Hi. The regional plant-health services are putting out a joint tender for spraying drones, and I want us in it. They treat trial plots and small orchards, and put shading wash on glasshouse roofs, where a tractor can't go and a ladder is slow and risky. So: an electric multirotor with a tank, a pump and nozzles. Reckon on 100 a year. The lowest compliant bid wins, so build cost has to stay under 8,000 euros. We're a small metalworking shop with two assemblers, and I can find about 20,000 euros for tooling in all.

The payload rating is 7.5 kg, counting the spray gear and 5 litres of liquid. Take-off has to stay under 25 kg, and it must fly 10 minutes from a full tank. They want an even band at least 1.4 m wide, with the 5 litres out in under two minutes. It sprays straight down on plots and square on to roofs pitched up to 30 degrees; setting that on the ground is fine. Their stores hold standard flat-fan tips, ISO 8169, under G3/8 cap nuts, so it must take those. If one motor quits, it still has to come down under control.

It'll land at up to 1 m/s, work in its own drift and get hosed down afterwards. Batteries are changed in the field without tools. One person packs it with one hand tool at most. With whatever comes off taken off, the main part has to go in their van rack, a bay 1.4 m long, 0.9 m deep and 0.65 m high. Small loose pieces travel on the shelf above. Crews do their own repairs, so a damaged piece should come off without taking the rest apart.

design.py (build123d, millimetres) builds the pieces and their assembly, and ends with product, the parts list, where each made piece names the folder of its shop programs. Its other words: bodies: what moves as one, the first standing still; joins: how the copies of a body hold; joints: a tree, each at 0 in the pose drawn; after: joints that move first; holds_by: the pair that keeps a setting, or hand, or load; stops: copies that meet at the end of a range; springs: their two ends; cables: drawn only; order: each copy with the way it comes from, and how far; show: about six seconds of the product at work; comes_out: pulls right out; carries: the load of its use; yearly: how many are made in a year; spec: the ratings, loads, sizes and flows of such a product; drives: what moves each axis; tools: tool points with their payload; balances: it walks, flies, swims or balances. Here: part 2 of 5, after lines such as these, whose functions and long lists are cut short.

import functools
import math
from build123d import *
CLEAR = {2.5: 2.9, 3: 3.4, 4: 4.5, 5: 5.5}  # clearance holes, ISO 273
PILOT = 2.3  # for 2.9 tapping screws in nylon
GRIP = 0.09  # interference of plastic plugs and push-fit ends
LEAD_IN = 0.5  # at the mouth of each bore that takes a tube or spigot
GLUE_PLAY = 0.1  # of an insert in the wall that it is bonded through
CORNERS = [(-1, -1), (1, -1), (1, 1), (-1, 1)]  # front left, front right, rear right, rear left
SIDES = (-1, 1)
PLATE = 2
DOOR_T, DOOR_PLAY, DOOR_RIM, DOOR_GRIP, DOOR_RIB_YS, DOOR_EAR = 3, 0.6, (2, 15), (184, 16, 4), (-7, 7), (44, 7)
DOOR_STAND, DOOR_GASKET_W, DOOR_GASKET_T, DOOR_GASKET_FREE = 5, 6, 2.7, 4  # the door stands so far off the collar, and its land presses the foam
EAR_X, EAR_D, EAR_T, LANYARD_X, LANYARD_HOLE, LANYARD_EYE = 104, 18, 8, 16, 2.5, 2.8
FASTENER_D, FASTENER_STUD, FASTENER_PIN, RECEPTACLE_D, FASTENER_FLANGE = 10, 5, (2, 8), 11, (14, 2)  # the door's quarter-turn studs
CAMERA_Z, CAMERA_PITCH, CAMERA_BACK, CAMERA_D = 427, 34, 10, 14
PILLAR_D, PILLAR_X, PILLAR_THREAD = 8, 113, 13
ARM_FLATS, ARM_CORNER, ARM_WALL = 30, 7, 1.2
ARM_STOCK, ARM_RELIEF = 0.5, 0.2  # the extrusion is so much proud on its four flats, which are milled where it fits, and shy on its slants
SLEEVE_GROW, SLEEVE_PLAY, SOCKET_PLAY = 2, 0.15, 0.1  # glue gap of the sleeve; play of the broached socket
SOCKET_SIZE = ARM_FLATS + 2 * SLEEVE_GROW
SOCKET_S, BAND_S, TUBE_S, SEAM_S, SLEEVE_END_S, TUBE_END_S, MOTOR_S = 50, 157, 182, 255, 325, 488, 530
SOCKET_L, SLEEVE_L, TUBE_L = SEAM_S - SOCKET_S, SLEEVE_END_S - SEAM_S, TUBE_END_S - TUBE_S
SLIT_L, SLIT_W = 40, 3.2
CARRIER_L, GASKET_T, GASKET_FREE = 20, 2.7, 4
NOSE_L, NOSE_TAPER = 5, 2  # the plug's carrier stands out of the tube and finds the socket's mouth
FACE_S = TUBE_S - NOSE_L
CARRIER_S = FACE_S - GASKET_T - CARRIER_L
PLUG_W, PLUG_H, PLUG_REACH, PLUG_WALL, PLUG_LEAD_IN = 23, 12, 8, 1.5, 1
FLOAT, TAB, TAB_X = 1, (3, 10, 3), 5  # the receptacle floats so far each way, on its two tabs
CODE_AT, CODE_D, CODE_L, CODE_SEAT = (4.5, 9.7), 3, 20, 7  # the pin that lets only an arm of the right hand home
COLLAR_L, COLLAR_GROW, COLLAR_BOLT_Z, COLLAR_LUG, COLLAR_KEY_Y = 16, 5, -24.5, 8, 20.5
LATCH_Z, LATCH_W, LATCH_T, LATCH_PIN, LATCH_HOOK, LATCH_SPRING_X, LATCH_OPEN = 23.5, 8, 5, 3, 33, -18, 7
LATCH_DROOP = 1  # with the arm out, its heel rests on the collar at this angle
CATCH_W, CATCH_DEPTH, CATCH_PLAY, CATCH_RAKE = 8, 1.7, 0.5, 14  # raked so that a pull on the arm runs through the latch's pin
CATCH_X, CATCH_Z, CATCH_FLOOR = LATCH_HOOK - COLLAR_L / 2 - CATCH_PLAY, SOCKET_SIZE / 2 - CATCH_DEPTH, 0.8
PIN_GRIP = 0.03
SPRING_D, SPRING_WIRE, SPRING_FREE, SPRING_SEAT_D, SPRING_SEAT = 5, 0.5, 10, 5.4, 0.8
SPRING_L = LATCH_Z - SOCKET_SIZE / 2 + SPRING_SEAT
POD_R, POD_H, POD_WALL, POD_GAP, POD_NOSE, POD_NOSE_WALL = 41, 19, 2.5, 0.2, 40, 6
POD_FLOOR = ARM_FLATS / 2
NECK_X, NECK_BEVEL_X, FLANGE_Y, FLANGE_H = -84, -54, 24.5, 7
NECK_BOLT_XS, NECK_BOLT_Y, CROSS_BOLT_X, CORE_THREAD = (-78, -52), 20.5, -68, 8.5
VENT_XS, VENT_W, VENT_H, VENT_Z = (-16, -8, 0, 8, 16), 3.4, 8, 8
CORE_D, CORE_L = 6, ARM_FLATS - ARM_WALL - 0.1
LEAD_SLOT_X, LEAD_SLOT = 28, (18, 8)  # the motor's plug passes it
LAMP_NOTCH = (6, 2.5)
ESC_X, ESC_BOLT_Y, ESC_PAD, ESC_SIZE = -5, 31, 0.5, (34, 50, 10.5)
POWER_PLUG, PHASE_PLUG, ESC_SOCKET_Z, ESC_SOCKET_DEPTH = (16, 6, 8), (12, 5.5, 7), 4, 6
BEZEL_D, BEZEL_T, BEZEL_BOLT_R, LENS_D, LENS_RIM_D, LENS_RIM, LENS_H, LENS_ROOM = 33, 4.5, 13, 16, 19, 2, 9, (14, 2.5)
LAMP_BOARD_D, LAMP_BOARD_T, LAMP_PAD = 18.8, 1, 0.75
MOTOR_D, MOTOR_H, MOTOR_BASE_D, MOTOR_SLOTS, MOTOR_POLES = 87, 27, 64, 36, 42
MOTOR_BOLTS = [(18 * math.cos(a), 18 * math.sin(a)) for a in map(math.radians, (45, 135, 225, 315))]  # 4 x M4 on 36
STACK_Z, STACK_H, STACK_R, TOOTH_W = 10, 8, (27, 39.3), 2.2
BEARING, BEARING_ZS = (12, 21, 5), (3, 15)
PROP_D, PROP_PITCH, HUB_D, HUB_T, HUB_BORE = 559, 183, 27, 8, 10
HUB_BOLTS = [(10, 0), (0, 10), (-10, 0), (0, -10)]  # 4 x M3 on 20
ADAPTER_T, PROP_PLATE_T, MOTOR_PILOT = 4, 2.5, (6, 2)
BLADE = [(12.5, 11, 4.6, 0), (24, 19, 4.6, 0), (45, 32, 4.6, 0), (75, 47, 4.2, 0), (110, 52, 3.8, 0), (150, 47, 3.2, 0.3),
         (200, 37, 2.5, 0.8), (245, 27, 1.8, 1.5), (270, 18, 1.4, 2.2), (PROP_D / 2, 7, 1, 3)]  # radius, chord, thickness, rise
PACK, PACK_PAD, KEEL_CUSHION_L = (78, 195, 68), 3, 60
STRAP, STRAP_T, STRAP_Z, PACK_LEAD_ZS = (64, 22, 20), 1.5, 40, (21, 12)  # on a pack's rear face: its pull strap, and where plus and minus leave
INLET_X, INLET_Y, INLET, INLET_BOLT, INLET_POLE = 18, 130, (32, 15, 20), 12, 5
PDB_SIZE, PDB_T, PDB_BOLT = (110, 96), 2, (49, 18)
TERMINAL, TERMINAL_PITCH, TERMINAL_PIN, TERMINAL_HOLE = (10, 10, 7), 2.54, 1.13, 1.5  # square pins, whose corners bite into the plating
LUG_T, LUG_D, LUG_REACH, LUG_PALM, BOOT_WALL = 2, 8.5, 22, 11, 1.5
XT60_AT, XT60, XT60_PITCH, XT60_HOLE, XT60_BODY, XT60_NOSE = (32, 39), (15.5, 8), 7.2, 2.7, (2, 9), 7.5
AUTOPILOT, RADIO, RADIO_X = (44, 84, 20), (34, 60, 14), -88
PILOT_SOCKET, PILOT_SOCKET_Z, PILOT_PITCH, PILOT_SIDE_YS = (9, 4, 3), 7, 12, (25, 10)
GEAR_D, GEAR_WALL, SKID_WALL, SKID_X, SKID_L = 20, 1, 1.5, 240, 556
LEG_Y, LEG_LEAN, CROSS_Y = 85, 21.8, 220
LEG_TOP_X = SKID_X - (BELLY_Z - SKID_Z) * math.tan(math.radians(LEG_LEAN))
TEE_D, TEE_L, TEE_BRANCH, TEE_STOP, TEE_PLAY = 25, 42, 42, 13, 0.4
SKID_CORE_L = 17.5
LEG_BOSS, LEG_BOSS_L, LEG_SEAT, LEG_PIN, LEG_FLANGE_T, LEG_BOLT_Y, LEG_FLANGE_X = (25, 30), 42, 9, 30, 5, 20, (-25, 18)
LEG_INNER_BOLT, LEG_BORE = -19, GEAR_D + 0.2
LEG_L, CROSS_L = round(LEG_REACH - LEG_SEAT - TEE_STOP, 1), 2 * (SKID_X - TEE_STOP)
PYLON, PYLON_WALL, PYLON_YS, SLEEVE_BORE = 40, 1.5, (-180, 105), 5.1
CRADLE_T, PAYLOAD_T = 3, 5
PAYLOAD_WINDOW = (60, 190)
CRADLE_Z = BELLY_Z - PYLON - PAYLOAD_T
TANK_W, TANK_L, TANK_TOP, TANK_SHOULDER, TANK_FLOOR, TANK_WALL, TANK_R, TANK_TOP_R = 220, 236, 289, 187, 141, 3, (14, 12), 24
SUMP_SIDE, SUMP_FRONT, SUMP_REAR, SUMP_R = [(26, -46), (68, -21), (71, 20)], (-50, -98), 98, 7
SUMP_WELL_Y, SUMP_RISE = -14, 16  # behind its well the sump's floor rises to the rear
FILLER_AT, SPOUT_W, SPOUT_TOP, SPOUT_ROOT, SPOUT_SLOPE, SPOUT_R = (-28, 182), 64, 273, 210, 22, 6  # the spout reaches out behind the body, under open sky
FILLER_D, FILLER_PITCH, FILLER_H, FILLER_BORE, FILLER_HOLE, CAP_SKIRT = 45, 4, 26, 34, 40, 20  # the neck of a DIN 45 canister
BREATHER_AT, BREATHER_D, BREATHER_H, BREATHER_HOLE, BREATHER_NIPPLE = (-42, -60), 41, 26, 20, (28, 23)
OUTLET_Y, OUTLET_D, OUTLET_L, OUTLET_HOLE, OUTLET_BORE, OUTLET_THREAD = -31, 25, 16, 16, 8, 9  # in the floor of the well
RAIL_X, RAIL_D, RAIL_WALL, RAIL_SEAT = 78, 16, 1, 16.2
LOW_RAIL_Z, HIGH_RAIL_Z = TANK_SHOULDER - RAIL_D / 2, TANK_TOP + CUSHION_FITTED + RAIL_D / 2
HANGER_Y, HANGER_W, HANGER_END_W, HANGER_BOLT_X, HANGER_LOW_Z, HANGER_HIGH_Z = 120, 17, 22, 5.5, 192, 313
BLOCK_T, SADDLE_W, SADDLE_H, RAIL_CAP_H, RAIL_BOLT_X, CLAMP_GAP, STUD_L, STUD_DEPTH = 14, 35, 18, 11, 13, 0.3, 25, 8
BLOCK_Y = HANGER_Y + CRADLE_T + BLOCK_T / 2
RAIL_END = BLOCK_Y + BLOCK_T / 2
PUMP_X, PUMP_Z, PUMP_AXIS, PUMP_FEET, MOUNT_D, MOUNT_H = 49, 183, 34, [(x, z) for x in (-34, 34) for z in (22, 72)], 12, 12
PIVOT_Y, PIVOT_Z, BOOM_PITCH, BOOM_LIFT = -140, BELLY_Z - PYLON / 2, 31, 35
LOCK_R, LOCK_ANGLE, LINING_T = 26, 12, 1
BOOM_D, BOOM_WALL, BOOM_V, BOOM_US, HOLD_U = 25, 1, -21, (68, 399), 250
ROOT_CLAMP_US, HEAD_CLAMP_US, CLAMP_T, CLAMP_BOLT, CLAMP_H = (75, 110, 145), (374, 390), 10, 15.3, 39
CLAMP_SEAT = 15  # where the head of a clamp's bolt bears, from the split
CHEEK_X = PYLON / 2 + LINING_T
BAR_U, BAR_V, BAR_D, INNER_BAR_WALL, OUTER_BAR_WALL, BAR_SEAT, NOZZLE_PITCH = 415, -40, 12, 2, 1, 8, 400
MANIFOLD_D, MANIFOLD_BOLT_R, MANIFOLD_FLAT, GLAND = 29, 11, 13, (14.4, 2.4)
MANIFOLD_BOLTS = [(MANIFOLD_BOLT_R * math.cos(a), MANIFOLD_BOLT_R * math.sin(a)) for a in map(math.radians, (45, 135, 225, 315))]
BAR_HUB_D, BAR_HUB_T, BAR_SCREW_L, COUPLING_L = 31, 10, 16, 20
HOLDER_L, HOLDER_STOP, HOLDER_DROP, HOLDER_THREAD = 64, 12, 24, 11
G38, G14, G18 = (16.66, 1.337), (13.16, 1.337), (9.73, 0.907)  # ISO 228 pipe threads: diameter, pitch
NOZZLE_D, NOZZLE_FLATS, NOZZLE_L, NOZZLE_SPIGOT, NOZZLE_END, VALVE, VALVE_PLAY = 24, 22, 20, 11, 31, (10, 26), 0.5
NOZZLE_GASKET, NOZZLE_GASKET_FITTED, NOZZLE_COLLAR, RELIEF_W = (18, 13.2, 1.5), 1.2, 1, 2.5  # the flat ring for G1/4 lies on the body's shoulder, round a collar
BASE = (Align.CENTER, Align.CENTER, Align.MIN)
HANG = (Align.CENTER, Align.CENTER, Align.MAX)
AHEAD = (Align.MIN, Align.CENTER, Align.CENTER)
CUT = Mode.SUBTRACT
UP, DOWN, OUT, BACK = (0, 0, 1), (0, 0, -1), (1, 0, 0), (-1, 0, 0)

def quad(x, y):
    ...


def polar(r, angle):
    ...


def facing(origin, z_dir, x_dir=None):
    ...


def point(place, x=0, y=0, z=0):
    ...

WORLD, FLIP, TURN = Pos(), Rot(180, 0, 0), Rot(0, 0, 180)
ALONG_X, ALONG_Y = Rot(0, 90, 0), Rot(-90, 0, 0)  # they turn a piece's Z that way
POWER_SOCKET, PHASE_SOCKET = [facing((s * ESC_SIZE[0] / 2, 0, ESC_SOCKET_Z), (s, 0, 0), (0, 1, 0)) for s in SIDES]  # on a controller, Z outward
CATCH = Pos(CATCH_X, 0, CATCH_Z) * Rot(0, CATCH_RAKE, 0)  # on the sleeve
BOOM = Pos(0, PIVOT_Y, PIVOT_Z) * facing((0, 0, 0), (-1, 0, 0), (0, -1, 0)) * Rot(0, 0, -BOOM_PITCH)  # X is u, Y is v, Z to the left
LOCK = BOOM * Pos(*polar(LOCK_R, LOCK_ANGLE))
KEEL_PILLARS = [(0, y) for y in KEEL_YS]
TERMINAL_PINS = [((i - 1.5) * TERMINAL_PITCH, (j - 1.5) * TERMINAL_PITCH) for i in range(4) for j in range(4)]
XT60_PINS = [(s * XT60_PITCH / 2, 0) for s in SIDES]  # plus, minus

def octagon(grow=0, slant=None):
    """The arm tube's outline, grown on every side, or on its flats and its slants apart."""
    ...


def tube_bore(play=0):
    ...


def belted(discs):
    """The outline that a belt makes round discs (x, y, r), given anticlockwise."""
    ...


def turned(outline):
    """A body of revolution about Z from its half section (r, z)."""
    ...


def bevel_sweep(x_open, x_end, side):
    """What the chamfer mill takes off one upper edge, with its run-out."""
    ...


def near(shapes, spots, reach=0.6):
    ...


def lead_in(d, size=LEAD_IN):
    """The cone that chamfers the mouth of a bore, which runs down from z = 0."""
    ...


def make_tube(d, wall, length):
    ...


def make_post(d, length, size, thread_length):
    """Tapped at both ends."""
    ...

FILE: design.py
def make_plug_carrier():
    # A bung with a tapered nose and a shoulder on the tube's end, x = 0; the plug lies on its back wall
    depth = CARRIER_L - NOSE_L
    with BuildPart() as carrier:
        with BuildSketch(Plane.YZ):
            Polygon(*tube_bore(0.2), align=None)
        extrude(amount=depth + 2)
        chamfer(carrier.faces().sort_by(Axis.X)[-1].edges(), 0.5)
        for x, grow in ((0, -0.2), (-NOSE_L, -0.2 - NOSE_TAPER)):
            with BuildSketch(Plane.YZ.offset(x)):
                Polygon(*octagon(grow, grow - ARM_RELIEF), align=None)
        loft(ruled=True)
        with Locations((-NOSE_L, 0, 0)):
            Box(CARRIER_L, PLUG_W + 0.4, PLUG_H + 0.4, align=AHEAD, mode=CUT)
            Box(CARRIER_L + 2, PLUG_W - 2, PLUG_H - 2, align=AHEAD, mode=CUT)
        with Locations(facing((-NOSE_L, *CODE_AT), BACK)):
            Cylinder(CODE_D / 2 + 0.5, CODE_L - CODE_SEAT, align=HANG, mode=CUT)
    return carrier.part


def make_arm_gasket():
    """It lies round the receptacle's nose and keeps it in the middle."""
    with BuildPart() as gasket:
        with BuildSketch():
            Polygon(*octagon(-0.3), align=None)
            Rectangle(PLUG_W - 2 * PLUG_WALL, PLUG_H - 2 * PLUG_WALL, mode=CUT)
            with Locations(CODE_AT):
                Circle(CODE_D / 2, mode=CUT)
        extrude(amount=GASKET_FREE)
    return gasket.part


def make_clamp_collar():
    """Draws the socket's snout shut and carries the latch; a key screw keeps it on the snout when it is slack."""
    top, ear = ARM_FLATS / 2 + COLLAR_GROW, LATCH_W / 2 + 4
    h = SOCKET_SIZE / 2 + 0.05
    c = octagon(SLEEVE_GROW)[1][1] + 0.7
    with BuildPart() as collar:
        with BuildSketch(Plane.YZ) as ring:
            Polygon(*octagon(COLLAR_GROW), align=None)
            Rectangle(2 * COLLAR_KEY_Y, 10)
            with Locations((0, LATCH_Z - 2)):
                RectangleRounded(2 * ear, 11, 2)
            with Locations((0, COLLAR_BOLT_Z + 2)):
                RectangleRounded(2 * COLLAR_LUG, 13, 1.5)
            fillet(near(ring.vertices(), [(s * y, z) for s in SIDES for y, z in ((ear, top), (COLLAR_LUG, -top))]), 1.6)
            with BuildSketch(mode=CUT) as bore:  # it bears on the four flats
                Polygon((h, -c), (h, c), (c, h), (-c, h), (-h, c), (-h, -c), (-c, -h), (c, -h), align=None)
                fillet(bore.vertices(), 2.6)
            with Locations((0, -top)):
                Rectangle(SLIT_W, top, mode=CUT)
        extrude(amount=COLLAR_L / 2, both=True)
        with Locations((0, 0, top)):
            Box(COLLAR_L, LATCH_W + 0.4, 10, align=BASE, mode=CUT)
        with Locations((0, 0, LATCH_Z)):
            Cylinder((LATCH_PIN - PIN_GRIP) / 2, 2 * ear, rotation=(90, 0, 0), mode=CUT)
        with Locations(ALONG_Y):
            Cylinder(1.5, COLLAR_KEY_Y, align=BASE, mode=CUT)
        with Locations(facing((0, 0, COLLAR_BOLT_Z), (0, 1, 0))):
            Cylinder(CLEAR[4] / 2, COLLAR_LUG, align=BASE, mode=CUT)
            Cylinder(2, COLLAR_LUG, align=HANG, mode=CUT)
    return collar.part


def make_latch():
    """About its pin: the tail is pressed, the pad rests on the sleeve or the heel on the collar, and the hook's ramp rides over the sleeve's end."""
    t, rest = LATCH_T / 2, SOCKET_SIZE / 2 - LATCH_Z
    hook = rest - CATCH_DEPTH
    root = LATCH_HOOK + (-t - 1 - hook) * math.tan(math.radians(CATCH_RAKE))
    heel = (COLLAR_L / 2, ARM_FLATS / 2 + COLLAR_GROW - LATCH_Z + COLLAR_L / 2 * math.tan(math.radians(LATCH_DROOP)))
    tip = (LATCH_HOOK + 13, -1)
    with BuildPart() as latch:
        with BuildSketch(Plane.XZ) as side:
            Polygon((-26, -t), (2, -t), (heel[0] - 3, heel[1]), (14, heel[1]), (21, rest), (26, rest), (28, -t - 1), (root, -t - 1), (LATCH_HOOK, hook), (LATCH_HOOK + 3, hook),
                    tip, (LATCH_HOOK + 8, 1.5), (18, t), (-26, t), align=None)
            fillet(near(side.vertices(), [(2, -t), (14, heel[1])]), 3.5)
            fillet(near(side.vertices(), [(28, -t - 1), (root, -t - 1), (-26, t), (-26, -t), tip]), 1.6)
            Circle(LATCH_PIN / 2 + 0.05, mode=CUT)
        extrude(amount=LATCH_W / 2, both=True)
        with Locations((LATCH_SPRING_X, 0, 0)):
            Cylinder(SPRING_SEAT_D / 2, t, align=HANG, mode=CUT)
    return latch.part


def make_latch_spring():
    return make_tube(SPRING_D, SPRING_WIRE, SPRING_L)


def make_arm_tube():
    """Sleeve and pod stop on the ends of its milled flats; the core goes in through its upper wall."""
    with BuildPart() as tube:
        with BuildSketch(Plane.YZ):
            Polygon(*octagon(0, -ARM_RELIEF), align=None)
        extrude(amount=TUBE_L)
        with BuildSketch(Plane.YZ.offset(SLEEVE_END_S - TUBE_S)):
            Polygon(*octagon(ARM_STOCK, -ARM_RELIEF), align=None)
        extrude(amount=MOTOR_S + NECK_X - SLEEVE_END_S)
        with BuildSketch(Plane.YZ):
            Polygon(*tube_bore(), align=None)
        extrude(amount=TUBE_L, mode=CUT)
        with Locations((MOTOR_S + CROSS_BOLT_X - TUBE_S, 0, 0)):
            Cylinder(CLEAR[3] / 2, ARM_FLATS, mode=CUT)
            Cylinder((CORE_D + GLUE_PLAY) / 2, ARM_FLATS, align=BASE, mode=CUT)
    return tube.part


def make_arm_sleeve():
    """Bonded on the tube: the arm's shoulder, with the latch's catch."""
    with BuildPart() as sleeve:
        with BuildSketch(Plane.YZ):
            Polygon(*octagon(SLEEVE_GROW), align=None)
            Polygon(*octagon(SLEEVE_PLAY), align=None, mode=CUT)
        extrude(amount=SLEEVE_L)
        with Locations(CATCH * Pos(CATCH_W / 2, 0, -CATCH_FLOOR)):
            Box(CATCH_W, SOCKET_SIZE, 10, align=BASE, mode=CUT)
    return sleeve.part


def make_arm_core():
    # Stands on the tube's lower wall between the pod's two cross screws
    return make_post(CORE_D, CORE_L, 3, CORE_THREAD)


def pod_outline(neck_y=0):
    """Round between a blunt nose and a tapered root, with a neck of that half width."""
    t, diagonal = POD_R / math.sqrt(2), POD_R * math.sqrt(2)
    root = SOCKET_SIZE / 2
    with BuildSketch(mode=Mode.PRIVATE) as outline:
        with BuildLine():
            Polyline((t, -t), (POD_NOSE, POD_NOSE - diagonal), (POD_NOSE, diagonal - POD_NOSE), (t, t))
            RadiusArc((t, t), (-t, t), -POD_R)
            Polyline((-t, t), (root - diagonal, root), (root - diagonal, -root), (-t, -t))
            RadiusArc((-t, -t), (t, -t), -POD_R)
        make_face()
        if neck_y:
            Polygon((NECK_X, -neck_y), (0, -neck_y), (0, neck_y), (NECK_X, neck_y), align=None)
            fillet(near(outline.vertices(), [(neck_y - diagonal, s * neck_y) for s in SIDES]), 6)
        if neck_y > root:
            fillet(outline.vertices().group_by(Axis.X)[0], 4)
    return outline.sketch


def make_pod_half():
    """Two of these, one turned over, clamp the arm; each carries a motor outside and its controller inside."""
    with BuildPart() as half:
        for neck_y, top in ((FLANGE_Y, FLANGE_H), (SOCKET_SIZE / 2, SOCKET_SIZE / 2), (0, POD_H)):
            extrude(Pos(0, 0, POD_GAP) * pod_outline(neck_y), amount=top - POD_GAP, dir=(0, 0, 1))
        for side in SIDES:
            add(bevel_sweep(NECK_X - 1, NECK_BEVEL_X, side), mode=CUT)
        with BuildSketch() as room:
            Circle(POD_R - POD_WALL)
            with Locations((POD_NOSE - POD_NOSE_WALL + 10, 0)):
                Rectangle(20, 2 * POD_R, mode=CUT)
            fillet(room.vertices().group_by(Axis.X)[-1], 8)
        extrude(amount=POD_FLOOR, mode=CUT)
        with BuildSketch(Plane.YZ.offset(NECK_X)):
            Polygon(*[(y, z - 0.05) for y, z in octagon(0.05)], align=None)
        extrude(amount=-NECK_X - 20, mode=CUT)
        with Locations((POD_NOSE, 0, 0)):
            Box(20, LAMP_NOTCH[0], 2 * LAMP_NOTCH[1], mode=CUT)
        with BuildSketch(Plane.XZ), Locations(*[(x, VENT_Z) for x in VENT_XS]):
            SlotOverall(VENT_H, VENT_W, rotation=90)
        extrude(amount=POD_R + 1, both=True, mode=CUT)
        with BuildSketch(Plane.XY.offset(POD_FLOOR)), Locations((LEAD_SLOT_X, 0)):
            SlotOverall(*LEAD_SLOT, rotation=90)
        extrude(amount=POD_H, mode=CUT)
        with Locations(*[Pos(x, y, POD_FLOOR) * FLIP for x, y in MOTOR_BOLTS]):
            Cylinder(CLEAR[4] / 2, POD_H, align=HANG, mode=CUT)
            Cone(0, 4.48, 4.48, align=HANG, mode=CUT)  # ISO 10642 M4
        for spots, d in (([(ESC_X, s * ESC_BOLT_Y) for s in SIDES] + [(x, -NECK_BOLT_Y) for x in NECK_BOLT_XS], 3),
                         ([(CROSS_BOLT_X, 0)] + [(x, NECK_BOLT_Y) for x in NECK_BOLT_XS], CLEAR[3])):
            with Locations(*spots):
                Cylinder(d / 2, POD_H, align=BASE, mode=CUT)
        with Locations(facing((POD_NOSE, 0, BEZEL_BOLT_R), (1, 0, 0))):
            Cylinder(1.25, POD_NOSE_WALL + 1, align=HANG, mode=CUT)
    return half.part


def make_lead_bush():
    # Lines the slot of the phase leads from the pod's floor, z = 0
    length, width = LEAD_SLOT
    with BuildPart() as bush:
        for grow, amount in ((2, -1), (-0.2, POD_H - POD_FLOOR - 0.2)):
            with BuildSketch():
                SlotOverall(length + grow, width + grow, rotation=90)
                SlotOverall(length - 2.2, width - 2.2, rotation=90, mode=CUT)
            extrude(amount=amount)
    return bush.part


def esc_outline():
    w, l, _ = ESC_SIZE
    with BuildSketch(mode=Mode.PRIVATE) as outline:
        Rectangle(w, l)
        SlotOverall(2 * ESC_BOLT_Y + 10, 10, rotation=90)
        with Locations(*[(0, s * ESC_BOLT_Y) for s in SIDES]):
            Circle(CLEAR[3] / 2, mode=CUT)
    return outline.sketch


def make_thermal_pad():
    with BuildPart() as pad:
        extrude(esc_outline(), amount=ESC_PAD)
    return pad.part


def make_lamp_board():
    with BuildPart() as board:
        Cylinder(LAMP_BOARD_D / 2, LAMP_BOARD_T, align=BASE)
    return board.part


def make_lamp_lens():
    with BuildPart() as lens:
        Cylinder(LENS_D / 2, LENS_H, align=BASE)
        fillet(lens.edges().sort_by(Axis.Z)[-1], 5)
        Cylinder(LENS_RIM_D / 2, LENS_RIM, align=BASE)
        Cylinder(LENS_ROOM[0] / 2, LENS_ROOM[1], align=BASE, mode=CUT)
    return lens.part


def make_lamp_bezel():
    with BuildPart() as bezel:
        Cylinder(BEZEL_D / 2, BEZEL_T, align=BASE)
        chamfer(bezel.edges().sort_by(Axis.Z)[-1], 0.8)
        Cylinder(LENS_RIM_D / 2 + 0.1, LAMP_BOARD_T + LENS_RIM, align=BASE, mode=CUT)
        Cylinder(LENS_D / 2 + 0.1, BEZEL_T, align=BASE, mode=CUT)
        add(FLIP * lead_in(LENS_RIM_D + 0.2), mode=CUT)
        with Locations(*[(s * BEZEL_BOLT_R, 0) for s in SIDES]):
            Cylinder(CLEAR[2.5] / 2, BEZEL_T, align=BASE, mode=CUT)
    return bezel.part


def make_propeller_adapter():
    """Centres the propeller's bore on the motor's pilot."""
    with BuildPart() as adapter:
        Cylinder(HUB_D / 2, ADAPTER_T, align=BASE)
        Cylinder(HUB_BORE / 2 - 0.02, ADAPTER_T + HUB_T + PROP_PLATE_T - 0.5, align=BASE)
        chamfer(adapter.edges().sort_by(Axis.Z)[-1], 0.5)
        Cylinder(MOTOR_PILOT[0] / 2, 20, align=BASE, mode=CUT)
        add(FLIP * lead_in(MOTOR_PILOT[0]), mode=CUT)
        with Locations(*HUB_BOLTS):
            Cylinder(CLEAR[3] / 2, ADAPTER_T, align=BASE, mode=CUT)
    return adapter.part


def make_propeller_plate():
    with BuildPart() as plate:
        with BuildSketch():
            Circle(HUB_D / 2)
            Circle(HUB_BORE / 2 + 0.15, mode=CUT)
            with Locations(*HUB_BOLTS):
                Circle(CLEAR[3] / 2, mode=CUT)
        extrude(amount=PROP_PLATE_T)
    return plate.part


# ---------------------------------------------------------------- landing gear
def make_leg_socket():
    """Hangs from the belly plate; the leg leans out towards +x."""
    axis = Rot(0, 180 - LEG_LEAN, 0)
    (inner, outer), (w, t) = LEG_FLANGE_X, LEG_BOSS
    near_end, far_end = (tuple(point(axis, s * w / 2, 0, LEG_BOSS_L)[::2]) for s in (1, -1))
    knee = far_end[1] + (far_end[0] - outer) / math.tan(math.radians(LEG_LEAN))
    with BuildPart() as socket:
        with BuildSketch(Plane.XZ):
            Polygon((inner, 0), (inner, -14), near_end, far_end, (outer, knee), (outer, 0), align=None)
        extrude(amount=t / 2, both=True)
        with Locations(((inner + outer) / 2, 0, 0)):
            Box(outer - inner, 2 * LEG_BOLT_Y + 10, LEG_FLANGE_T, align=HANG)
        with Locations(axis * Pos(0, 0, LEG_SEAT)):
            Cylinder(LEG_BORE / 2, LEG_BOSS_L, align=BASE, mode=CUT)
        add(axis * Pos(0, 0, LEG_BOSS_L) * lead_in(LEG_BORE), mode=CUT)
        with Locations(axis * Pos(0, 0, LEG_PIN)):
            Cylinder(2.5, t, rotation=(90, 0, 0), mode=CUT)
        with Locations(*[(PILLAR_X - LEG_TOP_X, s * LEG_BOLT_Y) for s in SIDES]):
            Cylinder(CLEAR[4] / 2, LEG_FLANGE_T, align=HANG, mode=CUT)
        with Locations((LEG_INNER_BOLT, 0)):
            Cylinder(2, 8, align=HANG, mode=CUT)
            Cylinder(3.3 / 2, 11, align=HANG, mode=CUT)
    return socket.part


def make_leg():
    with BuildPart() as leg:
        add(make_tube(GEAR_D, GEAR_WALL, LEG_L))
        with Locations((0, 0, LEG_PIN - LEG_SEAT)):
            Cylinder(2.6, GEAR_D + 1, rotation=(90, 0, 0), mode=CUT)
    return leg.part


def make_skid():
    """Along Z about its middle, X up; it is drilled for the cross tubes' tees."""
    with BuildPart() as skid:
        add(Pos(0, 0, -SKID_L / 2) * make_tube(GEAR_D, SKID_WALL, SKID_L))
        with Locations(*[(0, 0, s * CROSS_Y) for s in SIDES]):
            Cylinder(CLEAR[3] / 2, GEAR_D + 1, rotation=(0, 90, 0), mode=CUT)
            Cylinder((CORE_D + GLUE_PLAY) / 2, GEAR_D, rotation=(0, 90, 0), align=BASE, mode=CUT)
    return skid.part


def make_skid_core():
    # Goes in through the skid's upper wall and stands on the lower, round a tee's bolt
    return make_tube(CORE_D, (CORE_D - CLEAR[3]) / 2, SKID_CORE_L)


def make_cross_tube():
    return make_tube(GEAR_D, GEAR_WALL, CROSS_L)


def make_tee(bolted):
    """The skid runs along Y, the branch along Z."""
    r, bore = TEE_D / 2, (GEAR_D + TEE_PLAY) / 2
    with BuildPart() as tee:
        Cylinder(r, TEE_L, rotation=(90, 0, 0))
        chamfer(tee.edges().filter_by(GeomType.CIRCLE), 0.8)
        add(turned([(0, 0), (r - 0.3, 0), (r - 0.3, TEE_BRANCH - 3), (r - 0.9, TEE_BRANCH), (0, TEE_BRANCH)]))
        Cylinder(bore, TEE_L, rotation=(90, 0, 0), mode=CUT)
        with Locations((0, 0, TEE_STOP)):
            Cylinder(bore, TEE_BRANCH, align=BASE, mode=CUT)
        with Locations(*[facing((0, s * TEE_L / 2, 0), (0, s, 0)) for s in SIDES], (0, 0, TEE_BRANCH)):
            add(lead_in(2 * bore), mode=CUT)
        if bolted:
            Cylinder(CLEAR[3] / 2, TEE_D + 1, rotation=(0, 90, 0), mode=CUT)
            with Locations(*[facing((s * (r - 0.5), 0, 0), (s, 0, 0)) for s in SIDES]):
                Cylinder(4, 2, align=BASE, mode=CUT)
    return tee.part


def make_leg_tee():
    return make_tee(bolted=False)


def make_cross_tee():
    return make_tee(bolted=True)


# ---------------------------------------------------------------- tank and cradle
def pylon_cross_holes():
    return [(y, z - PIVOT_Z) for _, y, z in (point(BOOM), point(LOCK))]


def make_pylon():
    with BuildPart() as pylon:
        with BuildSketch(Plane.XZ.offset(-PYLON_YS[1])):
            Rectangle(PYLON, PYLON)
            Rectangle(PYLON - 2 * PYLON_WALL, PYLON - 2 * PYLON_WALL, mode=CUT)
        extrude(amount=PYLON_YS[1] - PYLON_YS[0])
        with Locations(*KEEL_PILLARS, *[facing((0, y, z), BACK) for y, z in pylon_cross_holes()]):
            Cylinder(SLEEVE_BORE / 2, PYLON, mode=CUT)
            Cylinder((PILLAR_D + GLUE_PLAY) / 2, PYLON, align=BASE, mode=CUT)
    return pylon.part


def make_crush_sleeve():
    # Goes in through one wall of the pylon and stands on the other, round each bolt
    return make_tube(PILLAR_D, (PILLAR_D - SLEEVE_BORE) / 2, PYLON - PYLON_WALL)


def make_payload_plate():
    with BuildPart() as plate:
        with BuildSketch():
            RectangleRounded(2 * RAIL_X + 24, 2 * RAIL_END, 8)
            with Locations(*KEEL_PILLARS, *quad(RAIL_X, BLOCK_Y)):
                Circle(CLEAR[4] / 2, mode=CUT)
            with Locations(*[(s * (PYLON + PAYLOAD_WINDOW[0]) / 2, 0) for s in SIDES]):  # for lightness
                RectangleRounded(*PAYLOAD_WINDOW, 28, mode=CUT)
        extrude(amount=PAYLOAD_T)
    return plate.part


def make_hanger():
    """A lattice strip; Y is the height above the floor."""
    low, high, cell = HANGER_LOW_Z + 6, HIGH_RAIL_Z - 13, 21
    with BuildPart() as hanger:
        with BuildSketch():
            with Locations((0, (low + high) / 2)):
                Rectangle(HANGER_W, high - low + 2)
            with Locations((0, HANGER_LOW_Z + 0.75)):
                RectangleRounded(HANGER_END_W, 10.5, 2)
            with Locations((0, (high + HANGER_HIGH_Z + 6) / 2)):
                RectangleRounded(HANGER_END_W, HANGER_HIGH_Z + 6 - high, 2)
            with Locations((0, HIGH_RAIL_Z)):
                Circle(RAIL_D / 2 + 0.3, mode=CUT)
            with Locations(*[(s * HANGER_BOLT_X, z) for s in SIDES for z in (HANGER_LOW_Z, HANGER_HIGH_Z)]):
                Circle(CLEAR[3] / 2, mode=CUT)
            for k in range(4):
                with Locations(*[Pos(0, low + 1 + cell * (k + 0.5)) * Rot(0, 0, turn) for turn in (0, 180)]):
                    Polygon((-1.2, 1.2), (1.2, 1.2), (5.5, 9.3), (-5.5, 9.3), align=None, mode=CUT)
        extrude(amount=CRADLE_T)
    return hanger.part


def make_hanger_block():
    """About the upper rail, Y up."""
    top = CRADLE_Z - HIGH_RAIL_Z
    with BuildPart() as block:
        with BuildSketch() as face:
            Polygon((-HANGER_END_W / 2, -11), (HANGER_END_W / 2, -11), (HANGER_END_W / 2, top), (-HANGER_END_W / 2, top), align=None)
            fillet(face.vertices().group_by(Axis.Y)[0], 7)
            Circle(RAIL_SEAT / 2, mode=CUT)
            with Locations(*[(s * HANGER_BOLT_X, HANGER_HIGH_Z - HIGH_RAIL_Z) for s in SIDES]):
                Circle(1.5, mode=CUT)
        extrude(amount=BLOCK_T)
        add(FLIP * lead_in(RAIL_SEAT), mode=CUT)
        with Locations(facing((0, top, BLOCK_T / 2), (0, 1, 0))):
            Cylinder(2, STUD_DEPTH + 0.5, align=HANG, mode=CUT)
            Cylinder(3.3 / 2, STUD_DEPTH + 3, align=HANG, mode=CUT)
    return block.part


def make_rail_saddle():
    """About the lower rail, Y up."""
    with BuildPart() as saddle:
        with BuildSketch():
            with Locations((0, (SADDLE_H + CLAMP_GAP) / 2)):
                RectangleRounded(SADDLE_W, SADDLE_H - CLAMP_GAP, 1)
            Circle(RAIL_D / 2, mode=CUT)
            with Locations(*[(s * HANGER_BOLT_X, HANGER_LOW_Z - LOW_RAIL_Z) for s in SIDES]):
                Circle(1.5, mode=CUT)
        extrude(amount=BLOCK_T)
        with Locations(*[facing((s * RAIL_BOLT_X, 0, BLOCK_T / 2), (0, 1, 0)) for s in SIDES]):
            Cylinder(1.5, 8, align=BASE, mode=CUT)
            Cylinder(1.25, 11, align=BASE, mode=CUT)
    return saddle.part


def make_rail_cap():
    with BuildPart() as cap:
        with BuildSketch():
            with Locations((0, -(RAIL_CAP_H + CLAMP_GAP) / 2)):
                RectangleRounded(SADDLE_W, RAIL_CAP_H - CLAMP_GAP, 1)
            Circle(RAIL_D / 2, mode=CUT)
        extrude(amount=BLOCK_T)
        with Locations(*[facing((s * RAIL_BOLT_X, 0, BLOCK_T / 2), (0, 1, 0)) for s in SIDES]):
            Cylinder(CLEAR[3] / 2, RAIL_CAP_H, align=HANG, mode=CUT)
    return cap.part


def make_rail():
    return make_tube(RAIL_D, RAIL_WALL, 2 * RAIL_END)

@functools.cache
def tank_form(inset):
    """The tank as a solid, inset from its outside; z = 0 is the shoulder that lies on the rails."""
    depth, height = TANK_SHOULDER - TANK_FLOOR, TANK_TOP - TANK_SHOULDER
    up = 1 + 20 / depth  # the sump's slopes run on into the tank
    y = SUMP_FRONT[0] + (SUMP_FRONT[1] - SUMP_FRONT[0]) * up
    with BuildPart(mode=Mode.PRIVATE) as sump:
        with BuildSketch(Plane.XZ):
            Polygon(*SUMP_SIDE, *[(-x, z) for x, z in SUMP_SIDE[::-1]], align=None)
            if inset:
                offset(amount=-inset, kind=Kind.INTERSECTION)
        extrude(amount=TANK_L, both=True)
        with BuildSketch(Plane.YZ):
            Polygon((SUMP_FRONT[0], -depth), (SUMP_WELL_Y, -depth), (SUMP_REAR, SUMP_RISE - depth), (SUMP_REAR, 20), (y, 20), align=None)
            if inset:
                offset(amount=-inset, kind=Kind.INTERSECTION)
        extrude(amount=TANK_W, both=True, mode=Mode.INTERSECT)
        fillet([e for e in sump.edges() if e.center().Z < 0], SUMP_R - inset)
        split(bisect_by=Plane.XY.offset(inset + 3), keep=Keep.BOTTOM)
    underside = Plane((0, TANK_L / 2, SPOUT_ROOT - TANK_SHOULDER), z_dir=(0, *polar(1, 90 + SPOUT_SLOPE)))
    with BuildPart(mode=Mode.PRIVATE) as spout:
        with BuildSketch(Plane.XY.offset(SPOUT_TOP - TANK_SHOULDER - inset)), Locations(FILLER_AT):
            Circle(SPOUT_W / 2 - inset)
            Rectangle(SPOUT_W - 2 * inset, FILLER_AT[1] - TANK_L / 2 + 12, align=(Align.CENTER, Align.MAX))
        extrude(amount=-height)
        split(bisect_by=underside.offset(inset))
        fillet([e for e in spout.edges() if e.center().Y > TANK_L / 2 and e.bounding_box().size.Y > 1], SPOUT_R - inset)
    with BuildPart(mode=Mode.PRIVATE) as form:
        with BuildSketch(Plane.XZ) as section:
            with Locations((0, height / 2)):
                Rectangle(TANK_W - 2 * inset, height - 2 * inset)
            fillet(section.vertices().group_by(Axis.Y)[-1], TANK_TOP_R - inset)
            fillet(section.vertices().group_by(Axis.Y)[0], TANK_R[0] - inset)
        extrude(amount=TANK_L / 2 - inset, both=True)
        fillet(form.faces().filter_by(Axis.Y).edges(), TANK_R[1] - inset)
        add(sump.part)
        shoulder = [f for f in form.faces().filter_by(Plane.XY) if abs(f.center().Z - inset) < 0.01][0]
        fillet(shoulder.inner_wires()[0].edges(), 2 + inset)
        add(spout.part)
        rear = [f for f in form.faces().filter_by(Plane.XZ) if abs(f.center().Y - TANK_L / 2 + inset) < 0.01][0]
        fillet(rear.inner_wires()[0].edges(), 2 + inset)
    return form.part


def tank_openings():
    """Where each is, the way into the tank, and its size."""
    return [((*FILLER_AT, SPOUT_TOP - TANK_SHOULDER), DOWN, FILLER_HOLE), ((*BREATHER_AT, TANK_TOP - TANK_SHOULDER), DOWN, BREATHER_HOLE),
            ((0, OUTLET_Y, TANK_FLOOR - TANK_SHOULDER), UP, OUTLET_HOLE)]


def make_tank():
    with BuildPart() as tank:
        add(tank_form(0))
        add(tank_form(TANK_WALL), mode=CUT)
        for at, _, d in tank_openings():
            with Locations(at):
                Cylinder(d / 2, 10, mode=CUT)
    return tank.part


def neck_outline():
    """From the mouth down: thread, its relief, flange and spigot."""
    r, relief, spigot = FILLER_D / 2, FILLER_D / 2 - 3, FILLER_HOLE / 2 - 0.05
    return [(r - 2.5, FILLER_H), (r, FILLER_H - 2.5), (r, 8), (relief, 8), (relief, 3), (r + 2, 3), (r + 2, 0), (spigot, 0), (spigot, -TANK_WALL)]


def make_filler_neck():
    """Spin-welded to the spout."""
    with BuildPart() as neck:
        add(turned([(FILLER_BORE / 2, FILLER_H), *neck_outline(), (FILLER_BORE / 2, -TANK_WALL)]))
    return neck.part


def outlet_outline():
    """From the inside of the floor down: spigot and boss."""
    spigot, r = OUTLET_HOLE / 2 - 0.05, OUTLET_D / 2
    return [(spigot - 0.5, TANK_WALL), (spigot, TANK_WALL - 0.5), (spigot, 0), (r, 0), (r, -OUTLET_L)]


def make_tank_outlet():
    # Spin-welded under the sump's well, flush with its floor; G1/4 for the cock
    with BuildPart() as outlet:
        add(turned([(OUTLET_BORE / 2, TANK_WALL), *outlet_outline(), (OUTLET_BORE / 2, -OUTLET_L)]))
        with Locations((0, 0, -OUTLET_L)):
            Cylinder(G14[0] / 2, OUTLET_THREAD, align=BASE, mode=CUT)
            Cylinder(11.8 / 2, OUTLET_THREAD + 5, align=BASE, mode=CUT)
    return outlet.part


def make_pump_plate():
    # Y is the height above the floor, and X runs to the left. It stands behind the tank, round its spout
    low, high, side, post = HANGER_LOW_Z - 4.5, HANGER_HIGH_Z + 6, RAIL_X + 12, RAIL_X - 12
    feet = [(-PUMP_X - x, PUMP_Z + z) for x, z in PUMP_FEET]
    panel, edge = feet[-1][1] + 10, -FILLER_AT[0] - SPOUT_W / 2 - 4
    with BuildPart() as plate:
        with BuildSketch() as outline:
            Polygon((-side, low), (side, low), (side, high), (post, high), (post, SPOUT_ROOT), (edge, SPOUT_ROOT), (edge, panel), (-post, panel), (-post, high), (-side, high), align=None)
            fillet(outline.vertices(), 5)
            with Locations(*[(s * (RAIL_X + HANGER_BOLT_X), z) for s in SIDES for z in (HANGER_LOW_Z, HANGER_HIGH_Z)]):
                Circle(CLEAR[3] / 2, mode=CUT)
            with Locations(*feet):
                Circle(CLEAR[4] / 2, mode=CUT)
            with Locations((-PUMP_X, (feet[0][1] + feet[-1][1]) / 2)):
                RectangleRounded(46, 40, 12, mode=CUT)
        extrude(amount=PLATE)
    return plate.part


# ---------------------------------------------------------------- boom
def clamp_bolts(stations):
    return [(u, BOOM_V + s * CLAMP_BOLT) for u in stations for s in SIDES]


def make_root_cheek():
    """Turns on the pivot bolt; the lock bolt in its arc slot clamps it and ends its travel."""
    upper, lower = BOOM_V + CLAMP_BOLT, BOOM_V - CLAMP_BOLT
    first, _, last = ROOT_CLAMP_US
    with BuildPart() as cheek:
        with BuildSketch():
            add(belted([(0, 0, 12), (first, lower, 5), (last, lower, 5), (last, upper, 5), (*polar(LOCK_R, LOCK_ANGLE), 8.5)]))
            Circle(2.6, mode=CUT)
            SlotArc(Edge.make_circle(LOCK_R, start_angle=LOCK_ANGLE - BOOM_LIFT, end_angle=LOCK_ANGLE), 5.2, mode=CUT)
            with Locations(*clamp_bolts(ROOT_CLAMP_US)):
                Circle(CLEAR[3] / 2, mode=CUT)
            with Locations(*[((a + b) / 2, BOOM_V) for a, b in zip(ROOT_CLAMP_US, ROOT_CLAMP_US[1:])]):
                RectangleRounded(20, 22, 6, mode=CUT)
            with Locations((53, -11)):
                Circle(11, mode=CUT)
        extrude(amount=PLATE)
    return cheek.part


def make_friction_lining():
    with BuildPart() as lining:
        with BuildSketch():
            add(belted([(0, 0, 11), (LOCK_R, 0, 7)]))
            with Locations((0, 0), (LOCK_R, 0)):
                Circle(CLEAR[5] / 2, mode=CUT)
        extrude(amount=LINING_T)
    return lining.part


def make_head_cheek():
    """About the bar."""
    (a, b, c, d) = [(u - BAR_U, v - BAR_V) for u, v in clamp_bolts(HEAD_CLAMP_US)]
    with BuildPart() as cheek:
        with BuildSketch():
            add(belted([(*a, 5), (0, 0, 20), (*d, 5.5), (*b, 5)]))
            Circle(BAR_D / 2 + 0.15, mode=CUT)
            with Locations(a, b, c, d, *[tuple(point(Rot(0, 0, BOOM_PITCH), *bolt)[:2]) for bolt in MANIFOLD_BOLTS]):
                Circle(CLEAR[3] / 2, mode=CUT)
            with Locations(((a[0] + c[0]) / 2, BOOM_V - BAR_V)):
                SlotOverall(20, 6, rotation=90, mode=CUT)
        extrude(amount=PLATE)
    return cheek.part


def make_boom_clamp():
    """Half a tube clamp, about the tube; its back lies on a cheek. Each half takes the other's bolt in its thread."""
    with BuildPart() as clamp:
        with BuildSketch():
            with Locations(((CHEEK_X + CLAMP_GAP) / 2, 0)):
                RectangleRounded(CHEEK_X - CLAMP_GAP, CLAMP_H, 1)
            Circle(BOOM_D / 2, mode=CUT)
        extrude(amount=CLAMP_T / 2, both=True)
        for y, d in ((CLAMP_BOLT, 3.2), (-CLAMP_BOLT, 3)):
            with Locations(facing((0, y, 0), (1, 0, 0))):
                Cylinder(d / 2, CHEEK_X, align=BASE, mode=CUT)
        with Locations(facing((CLAMP_SEAT, CLAMP_BOLT, 0), (1, 0, 0))):
            Cylinder(3, CHEEK_X, align=BASE, mode=CUT)
    return clamp.part


def make_boom_tube():
    return make_tube(BOOM_D, BOOM_WALL, BOOM_US[1] - BOOM_US[0])


def make_centre_tee():
    """Between the head cheeks, which close its two O-ring glands; the inlet, G1/8, faces -X."""
    with BuildPart() as tee:
        Cylinder(MANIFOLD_D / 2, 2 * CHEEK_X)
        Cylinder(5, 2 * CHEEK_X, mode=CUT)
        for end in (WORLD, FLIP):
            with Locations(end * Pos(0, 0, CHEEK_X)):
                Cylinder(BAR_D / 2 + 0.05, CHEEK_X - BAR_SEAT, align=HANG, mode=CUT)
                Cylinder(GLAND[0] / 2, GLAND[1], align=HANG, mode=CUT)
                add(lead_in(GLAND[0]), mode=CUT)
                with Locations(*MANIFOLD_BOLTS):
                    Cylinder(1.5, 11, align=HANG, mode=CUT)
                    Cylinder(1.25, 14, align=HANG, mode=CUT)
        with Locations(facing((-MANIFOLD_FLAT, 0, 0), (-1, 0, 0))):
            Cylinder(9, 5, align=BASE, mode=CUT)
            Cylinder(G18[0] / 2, MANIFOLD_FLAT, align=HANG, mode=CUT)
    return tee.part


def make_bar_hub():
    """Outside each head cheek; a screw from above and one from below keep the bar from turning and sliding."""
    with BuildPart() as hub:
        Cylinder(BAR_HUB_D / 2, BAR_HUB_T, align=BASE)
        chamfer(hub.edges().sort_by(Axis.Z)[-1], 1.2)
        Cylinder(BAR_D / 2 + 0.05, BAR_HUB_T, align=BASE, mode=CUT)
        add(Pos(0, 0, BAR_HUB_T) * lead_in(BAR_D + 0.1), mode=CUT)
        with Locations(*MANIFOLD_BOLTS):
            Cylinder(CLEAR[3] / 2, BAR_HUB_T, align=BASE, mode=CUT)
        with Locations((0, 0, BAR_HUB_T / 2)):
            Cylinder(2, BAR_HUB_D + 1, rotation=(90, 0, 0), mode=CUT)
    return hub.part


def make_bar(wall, length):
    """Its ends are chamfered to pass the O-rings."""
    with BuildPart() as bar:
        add(make_tube(BAR_D, wall, length))
        chamfer(bar.edges().filter_by(GeomType.CIRCLE).group_by(SortBy.RADIUS)[-1], LEAD_IN)
    return bar.part


def make_inner_bar():
    return make_bar(INNER_BAR_WALL, NOZZLE_PITCH / 2 - BAR_SEAT - HOLDER_STOP)


def make_outer_bar():
    return make_bar(OUTER_BAR_WALL, NOZZLE_PITCH - 2 * HOLDER_STOP)


def nozzle_outline():
    """From the spigot's end down: G1/4, its relief and the gasket's collar, the grip, then the relief and the G3/8 of the cap."""
    r, upper, lower, start, end = NOZZLE_D / 2, G14[0] / 2, G38[0] / 2, NOZZLE_COLLAR + RELIEF_W, -NOZZLE_L - RELIEF_W
    return [(upper - 0.9, NOZZLE_SPIGOT), (upper, NOZZLE_SPIGOT - 0.9), (upper, start), (upper - 1, start), (upper - 1, NOZZLE_COLLAR), (upper, NOZZLE_COLLAR), (upper, 0),
            (r - 2.5, 0), (r, -2.5), (r, 1 - NOZZLE_L), (r - 1, -NOZZLE_L), (lower - 1, -NOZZLE_L), (lower - 1, end), (lower, end), (lower, 0.9 - NOZZLE_END), (lower - 0.9, -NOZZLE_END)]


def make_nozzle_body():
    """Holds the tip's strainer and anti-drip valve; its cap clamps the tip at whatever angle the fan is aimed."""
    with BuildPart() as body:
        add(turned([(2.5, NOZZLE_SPIGOT), *nozzle_outline(), (2.5, -NOZZLE_END)]))
        with BuildSketch():  # spanner flats
            RegularPolygon(NOZZLE_FLATS / 2, 6, major_radius=False)
        extrude(amount=NOZZLE_END, both=True, mode=Mode.INTERSECT)
        with Locations((0, 0, -NOZZLE_END)):
            Cylinder((VALVE[0] + VALVE_PLAY) / 2, VALVE[1] + 1, align=BASE, mode=CUT)
    return body.part


# ---------------------------------------------------------------- bought units
def make_motor_stator():
    """Base, bearing tube, spokes and the toothed stack; z = 0 is the mounting face."""
    (yoke, tip), (bore, race, width) = STACK_R, BEARING
    with BuildPart() as stator:
        add(turned([(0, 0), (MOTOR_BASE_D / 2, 0), (MOTOR_BASE_D / 2, 5), (22, 5), (22, 7), (13, 7), (13, BEARING_ZS[1] + width), (0, BEARING_ZS[1] + width)]))
        with BuildSketch(Plane.XY.offset(STACK_Z)):
            Circle(yoke)
            with PolarLocations(tip - 7, MOTOR_SLOTS):
                Rectangle(14, TOOTH_W)
            Circle(yoke - 3, mode=CUT)
            Rectangle(2 * yoke - 2, 4)
            Rectangle(4, 2 * yoke - 2)
        extrude(amount=STACK_H)
        Cylinder(race / 2 - 1.2, MOTOR_H, align=BASE, mode=CUT)
        Cylinder(race / 2, BEARING_ZS[0] + width, align=BASE, mode=CUT)
        with Locations((0, 0, BEARING_ZS[1])):
            Cylinder(race / 2, width, align=BASE, mode=CUT)
        with Locations(*MOTOR_BOLTS):
            Cylinder(2, 7, align=BASE, mode=CUT)
        with Locations((LEAD_SLOT_X, 0, 0)):
            Box(10, LEAD_SLOT[0], 5, align=BASE, mode=CUT)
    return stator.part


def make_motor_winding():
    yoke, tip = STACK_R
    with BuildPart() as winding:
        with Locations((0, 0, STACK_Z + STACK_H / 2)), PolarLocations((yoke + tip) / 2, MOTOR_SLOTS):
            Box(tip - yoke - 2, TOOTH_W + 2.2, STACK_H + 4)
            Box(tip - yoke, TOOTH_W, STACK_H, mode=CUT)
        add(Pos(0, 0, STACK_Z - 2.5) * make_tube(2 * yoke + 8, 2, 1))
    return winding.part


def make_motor_bell():
    """The rotor: iron ring, spoked top, shaft and its end washer."""
    r, shaft, seat = MOTOR_D / 2, BEARING[0] / 2 - 0.02, BEARING_ZS[1] + BEARING[2]
    with BuildPart() as bell:
        add(turned([(0, 1), (7.2, 1), (7.2, BEARING_ZS[0] - 0.05), (shaft, BEARING_ZS[0] - 0.05), (shaft, seat), (7.2, seat), (7.2, seat + 1), (15, seat + 1),
                    (16, 23), (r - 2, 20.3), (r - 2, 5.5), (r - 0.8, 5.5), (r, 6.3), (r, 20.5), (r - 1.2, 21.7),
                    (HUB_D / 2 + 2, 25), (HUB_D / 2, MOTOR_H), (MOTOR_PILOT[0] / 2 - 0.02, MOTOR_H), (MOTOR_PILOT[0] / 2 - 0.02, MOTOR_H + MOTOR_PILOT[1]), (0, MOTOR_H + MOTOR_PILOT[1])]))
        with BuildSketch(Plane.XY.offset(20)), PolarLocations(0, 6):
            Polygon((19, -7), (35, -15), (38, 0), (35, 15), (19, 7), align=None)
        extrude(amount=10, mode=CUT)
        with Locations(*[(x, y, seat + 1) for x, y in HUB_BOLTS]):
            Cylinder(1.5, 10, align=BASE, mode=CUT)
    return bell.part


def make_motor_magnets():
    r = MOTOR_D / 2 - 2
    with BuildPart() as magnets:
        with BuildSketch(Plane.XY.offset(STACK_Z - 0.5)):
            Circle(r)
            Circle(r - 1.7, mode=CUT)
            with PolarLocations(r - 1.4, MOTOR_POLES):
                Rectangle(2, 1, mode=CUT)
        extrude(amount=STACK_H + 1)
    return magnets.part


def make_motor_bearing():
    bore, race, width = BEARING
    with BuildPart() as bearing:
        add(make_tube(race, (race - bore) / 2, width))
        for z in (0, width - 0.3):  # the rubber seals lie below the rings
            add(Pos(0, 0, z) * make_tube(race - 2.4, 1.8, 0.3), mode=CUT)
    return bearing.part


def make_propeller(spin):
    sections = []
    for r, chord, t, rise in BLADE:
        angle = min(math.degrees(math.atan(PROP_PITCH / (2 * math.pi * r))), (r - BLADE[0][0]) * 0.55)
        place = Pos(r, 0, rise) * Rot(spin * angle, 0, 0)
        spot = lambda a, b: (place * Pos(0, spin * (0.42 - a) * chord, b * t)).position
        back = Edge.make_spline([spot(0, 0), spot(0.1, 0.42), spot(0.35, 0.62), spot(0.7, 0.4), spot(1, 0)])
        face = Edge.make_spline([spot(1, 0), spot(0.7, -0.2), spot(0.35, -0.36), spot(0.1, -0.3), spot(0, 0)])
        sections.append(Wire([back, face]))
    with BuildPart() as propeller:
        Cylinder(HUB_D / 2 + 1, HUB_T)
        with PolarLocations(0, 2):
            add(Solid.make_loft(sections))
        Cylinder(HUB_BORE / 2, HUB_T, mode=CUT)
        with Locations(*HUB_BOLTS):
            Cylinder(1.6, HUB_T, mode=CUT)
    return propeller.part


def keyed_nose(size, grow=0):
    """The nose of a controller's plug; it reaches down from z = 0, and its bevelled side keys the poles."""
    with BuildPart(mode=Mode.PRIVATE) as nose:
        with BuildSketch() as section:
            Rectangle(size[0] - 1.6 + grow, size[1] - 1.6 + grow)
            chamfer(section.vertices().group_by(Axis.X)[-1], 1.2)
        extrude(amount=-ESC_SOCKET_DEPTH)
    return nose.part


def make_speed_controller():
    """z = 0 is its heat spreader. One socket takes supply and throttle, the other the motor's phases."""
    w, l, h = ESC_SIZE
    with BuildPart() as esc:
        extrude(esc_outline(), amount=2)
        Box(w, l, h - 2.5, align=BASE)
        with Locations((0, 0, h - 2.5)), GridLocations(1, 7, 1, 7):
            Box(w - 4, 2, 2.5, align=BASE)
        add([POWER_SOCKET * keyed_nose(POWER_PLUG), PHASE_SOCKET * keyed_nose(PHASE_PLUG)], mode=CUT)
    return esc.part


def make_controller_plug(size):
    with BuildPart() as plug:
        add(make_case(size, 1.5))
        add(keyed_nose(size, GRIP))
        chamfer(plug.faces().sort_by(Axis.Z)[0].edges(), 0.4)
    return plug.part


def make_arm_connector(shroud):
    """Two power contacts and five signal contacts, in a keyed nose or its shroud, each with its lead-in; x = 0 is the arm's end."""
    contacts = [(s * 6.5, 0, 4) for s in SIDES] + [(y, z, 1) for y, z in ((0, 0), *quad(1.8, 2))]
    back, play = 0 if shroud else CARRIER_S - FACE_S, 0.2 * shroud
    with BuildPart() as connector:
        with Locations((back, 0, 0)):
            Box(CARRIER_L, PLUG_W, PLUG_H, align=AHEAD)
        with BuildSketch(Plane.YZ.offset(-GASKET_T)) as nose:
            Rectangle(PLUG_W - 2 * PLUG_WALL + play, PLUG_H - 2 * PLUG_WALL + play)
            chamfer(nose.vertices().group_by(Axis.Y)[-1], 2)
        extrude(amount=GASKET_T + PLUG_REACH + play, mode=CUT if shroud else Mode.ADD)
        ends = connector.faces().sort_by(Axis.X)
        chamfer((ends[0].inner_wires()[0] if shroud else ends[-1]).edges(), PLUG_LEAD_IN)
        if not shroud:
            with Locations((back + TAB_X, 0, 0)):
                Box(TAB[0], TAB[1], PLUG_H + 2 * TAB[2])
        for y, z, d in contacts:
            with Locations(facing((3 * PLUG_LEAD_IN, y, z), OUT)):
                Cylinder(d / 2 + 0.05 * (not shroud), PLUG_REACH, align=BASE, mode=Mode.ADD if shroud else CUT)
    return connector.part


def make_case(size, radius=3):
    with BuildPart() as case:
        Box(*size, align=BASE)
        fillet(case.edges().filter_by(Axis.Z), radius)
        chamfer(case.faces().sort_by(Axis.Z)[-1].edges(), 1)
    return case.part


def pilot_sockets():
    """On the autopilot, Z outward."""
    (w, l, h), z = AUTOPILOT, PILOT_SOCKET_Z
    ends = {f"arm {k}": facing((sx * PILOT_PITCH, sy * l / 2, z), (0, sy, 0), OUT) for k, (sx, sy) in enumerate(CORNERS)}
    sides = {name: facing((s * w / 2, PILOT_SIDE_YS[k], z), (s, 0, 0), (0, 1, 0)) for name, s, k in (("converter", 1, 0), ("radio", -1, 0), ("button", -1, 1))}
    return {**ends, **sides, "power": facing((0, -l / 2, z), (0, -1, 0), OUT), "receiver": Pos(0, 12 - l / 2, h - 6)}


def make_autopilot():
    w, l, h = AUTOPILOT
    with BuildPart() as autopilot:
        add(make_case((w, l, h - 6)))
        add(make_case((38, 38, h)))
        with Locations(*pilot_sockets().values()):
            Box(*PILOT_SOCKET, align=HANG, mode=CUT)
    return autopilot.part


def make_receiver():
    with BuildPart() as receiver:
        Cylinder(25, 3, align=BASE)
        Box(25, 25, 7, align=BASE)
    return receiver.part


def make_camera():
    """It looks along +Z; z = 0 is the face of its ears."""
    with BuildPart() as camera:
        with BuildSketch():
            SlotOverall(CAMERA_PITCH + 8, 8)
            with Locations(*[(s * CAMERA_PITCH / 2, 0) for s in SIDES]):
                Circle(CLEAR[3] / 2, mode=CUT)
        extrude(amount=-2)
        Box(22, 22, 16, align=HANG)
        add(turned([(0, 0), (CAMERA_D / 2, 0), (CAMERA_D / 2, CAMERA_BACK + 1), (5.5, CAMERA_BACK + 1), (5, CAMERA_BACK), (0, CAMERA_BACK + 0.8)]))
    return camera.part


def make_battery():
    """Its pull strap stands out from its rear face, +Y."""
    width, reach, height = STRAP
    with BuildPart() as battery:
        Box(*PACK, align=BASE)
        fillet(battery.edges(), 4)
        with BuildSketch(Plane.XY.offset(STRAP_Z)), Locations((0, PACK[1] / 2)):
            RectangleRounded(width, 2 * reach, 14)
            RectangleRounded(width - 2 * STRAP_T, 2 * (reach - STRAP_T), 14 - STRAP_T, mode=CUT)
        extrude(amount=height)
    return battery.part


def make_power_terminal():
    """z = 0 is the top of the board."""
    with BuildPart() as terminal:
        Box(*TERMINAL, align=BASE)
        with Locations(*TERMINAL_PINS):
            Box(TERMINAL_PIN, TERMINAL_PIN, PDB_T + 1, align=HANG)
        with Locations((0, 0, 0.5)):
            Cylinder(2.5, TERMINAL[2], align=BASE, mode=CUT)
    return terminal.part


def make_cable_lug():
    with BuildPart() as lug:
        with BuildSketch():
            with Locations((0, 3)):
                RectangleRounded(LUG_PALM, 17, 3)
            Circle(2.65, mode=CUT)
        extrude(amount=LUG_T)
        with Locations(facing((0, LUG_REACH, LUG_D / 2 - 0.5), (0, 1, 0))):
            Cylinder(LUG_D / 2, 13, align=HANG)
            Cylinder(LUG_D / 2 - 1.2, 10, align=HANG, mode=CUT)
    return lug.part


def make_terminal_boot():
    """Covers terminal, screw and lug, and snaps under the lug's palm; z = 0 is the underside of the lug."""
    width, height, length, skirt = LUG_PALM + 0.2, LUG_D, LUG_REACH + LUG_PALM / 2 + 1, TERMINAL[2] - 1
    with BuildPart() as boot:
        with Locations((0, LUG_REACH + 0.5 - length / 2)):
            with Locations((0, 0, -skirt)):
                add(make_case((width + 2 * BOOT_WALL, length + 2 * BOOT_WALL, skirt + height + BOOT_WALL), 2))
            Box(width, length, height, align=BASE, mode=CUT)
            Box(TERMINAL[0] + 0.2, length, skirt, align=HANG, mode=CUT)
        with BuildSketch(Plane.XZ.offset(-LUG_REACH)), Locations((0, -skirt)):  # the lead's way out
            SlotCenterToCenter(2 * (skirt + LUG_D / 2 - 0.5), LUG_D - 0.5, rotation=90)
        extrude(amount=-2 * BOOT_WALL, mode=CUT)
    return boot.part


def xt60_section(inset):
    """Its bevelled side keys the poles."""
    with BuildSketch(mode=Mode.PRIVATE) as section:
        Rectangle(XT60[0] - 2 * inset, XT60[1] - 2 * inset)
        chamfer(section.vertices().group_by(Axis.X)[-1], 2.4 - 0.6 * inset)
    return facing((0, XT60_BODY[1], XT60[1] / 2), (0, 1, 0), OUT) * section.sketch


def make_board_socket():
    """An XT60 socket that lies on the board, z = 0, with its nose over the edge."""
    with BuildPart() as socket:
        extrude(xt60_section(0), amount=-sum(XT60_BODY))
        extrude(xt60_section(1), amount=XT60_NOSE)
        with Locations(*XT60_PINS):
            Cylinder(XT60_HOLE / 2 - 0.05, PDB_T + 1, align=HANG)
    return socket.part


def make_lead_plug():
    with BuildPart() as plug:
        extrude(xt60_section(0), amount=2 * XT60_NOSE)
        extrude(xt60_section(1 + GRIP / 2), amount=XT60_NOSE, mode=CUT)
    return plug.part


def inlet_section(grow=0):
    """Its bevelled side is plus, and keys the plug."""
    with BuildSketch(mode=Mode.PRIVATE) as section:
        Rectangle(INLET[0] - 3 + grow, INLET[1] - 3 + grow)
        chamfer(section.vertices().group_by(Axis.X)[0], 3)
    return section.sketch


def make_battery_inlet():
    w, t, h = INLET
    with BuildPart() as inlet:
        add(Pos(0, 0, -PLATE) * make_case((w, t, h + PLATE), 1.2))
        Box(8, 2 * INLET_BOLT + 8, 8, align=BASE)
        extrude(Pos(0, 0, -PLATE) * inlet_section(), amount=11, dir=UP, mode=CUT)
        with Locations(*[(0, s * INLET_BOLT) for s in SIDES]):
            Cylinder(PILOT / 2, 8, align=BASE, mode=CUT)
    return inlet.part


def make_battery_plug():
    w, t, _ = INLET
    with BuildPart() as plug:
        Box(w, t, 18, align=HANG)
        fillet(plug.edges().filter_by(Axis.Z), 2)
        extrude(inlet_section(GRIP), amount=10, dir=UP)
    return plug.part


def make_door_fastener():
    """A quarter-turn stud, captive in its cup; z = 0 is the face of the tail's collar. Its spring is not drawn."""
    (flange, t), (pin, span), r, stud = FASTENER_FLANGE, FASTENER_PIN, (FASTENER_D + GRIP) / 2, FASTENER_STUD / 2
    outside, behind = DOOR_STAND + DOOR_EAR[1], -EAR_T - t
    with BuildPart() as fastener:
        add(turned([(0, behind - pin - 1.5), (stud - 1, behind - pin - 1.5), (stud, behind - pin - 0.5), (stud, 0.5), (r, 0.5), (r, outside), (flange / 2, outside),
                    (flange / 2, outside + t), (r - 1, outside + t), (r - 1, outside + t + 3), (0, outside + t + 3)]))
        with BuildSketch(Plane.YZ), Locations((0, outside + t + 6.5)):  # the wing
            RectangleRounded(22, 11, 4)
        extrude(amount=1, both=True)
        with Locations((0, 0, behind - pin / 2)):
            Cylinder(pin / 2, span, rotation=(90, 0, 0))
    return fastener.part


def make_fastener_receptacle():
    """The stud's cross pin passes its slot and is turned behind it; the cam and the detent on that face are not drawn."""
    (flange, t), (pin, span) = FASTENER_FLANGE, FASTENER_PIN
    with BuildPart() as receptacle:
        add(make_stepped_ring(FASTENER_STUD + 0.2, (flange, -EAR_T - t, -EAR_T), (RECEPTACLE_D + GRIP, -EAR_T, -0.5)))
        Box(span + 0.4, pin + 0.4, EAR_T + t, align=HANG, mode=CUT)
        add(Pos(0, 0, -0.5) * lead_in(FASTENER_STUD + 0.2), mode=CUT)
    return receptacle.part


def make_panel_fitting(d, head, depth, nut):
    """A socket or button for a panel of COVER_WALL, with its nut; head is its outline outside."""
    with BuildPart() as fitting:
        add(turned([(0, -depth), (d / 2, -depth), (d / 2, 0), *head]))
    with BuildPart() as ring:
        with BuildSketch():
            RegularPolygon(nut / 2, 6, major_radius=False)
            Circle(d / 2, mode=CUT)
        extrude(amount=2.5)
    return fitting.part, ring.part


def make_payload_plug():
    """An angled plug; its lead leaves towards -X."""
    with BuildPart() as plug:
        add(turned([(5, 3), (9, 3), (9, 10), (8, 11), (8, 25), (6, 27), (0, 27), (0, 9), (5, 9)]))
        with Locations(facing((0, 0, 18), (-1, 0, 0))):
            Cylinder(7, 14, align=BASE)
    return plug.part
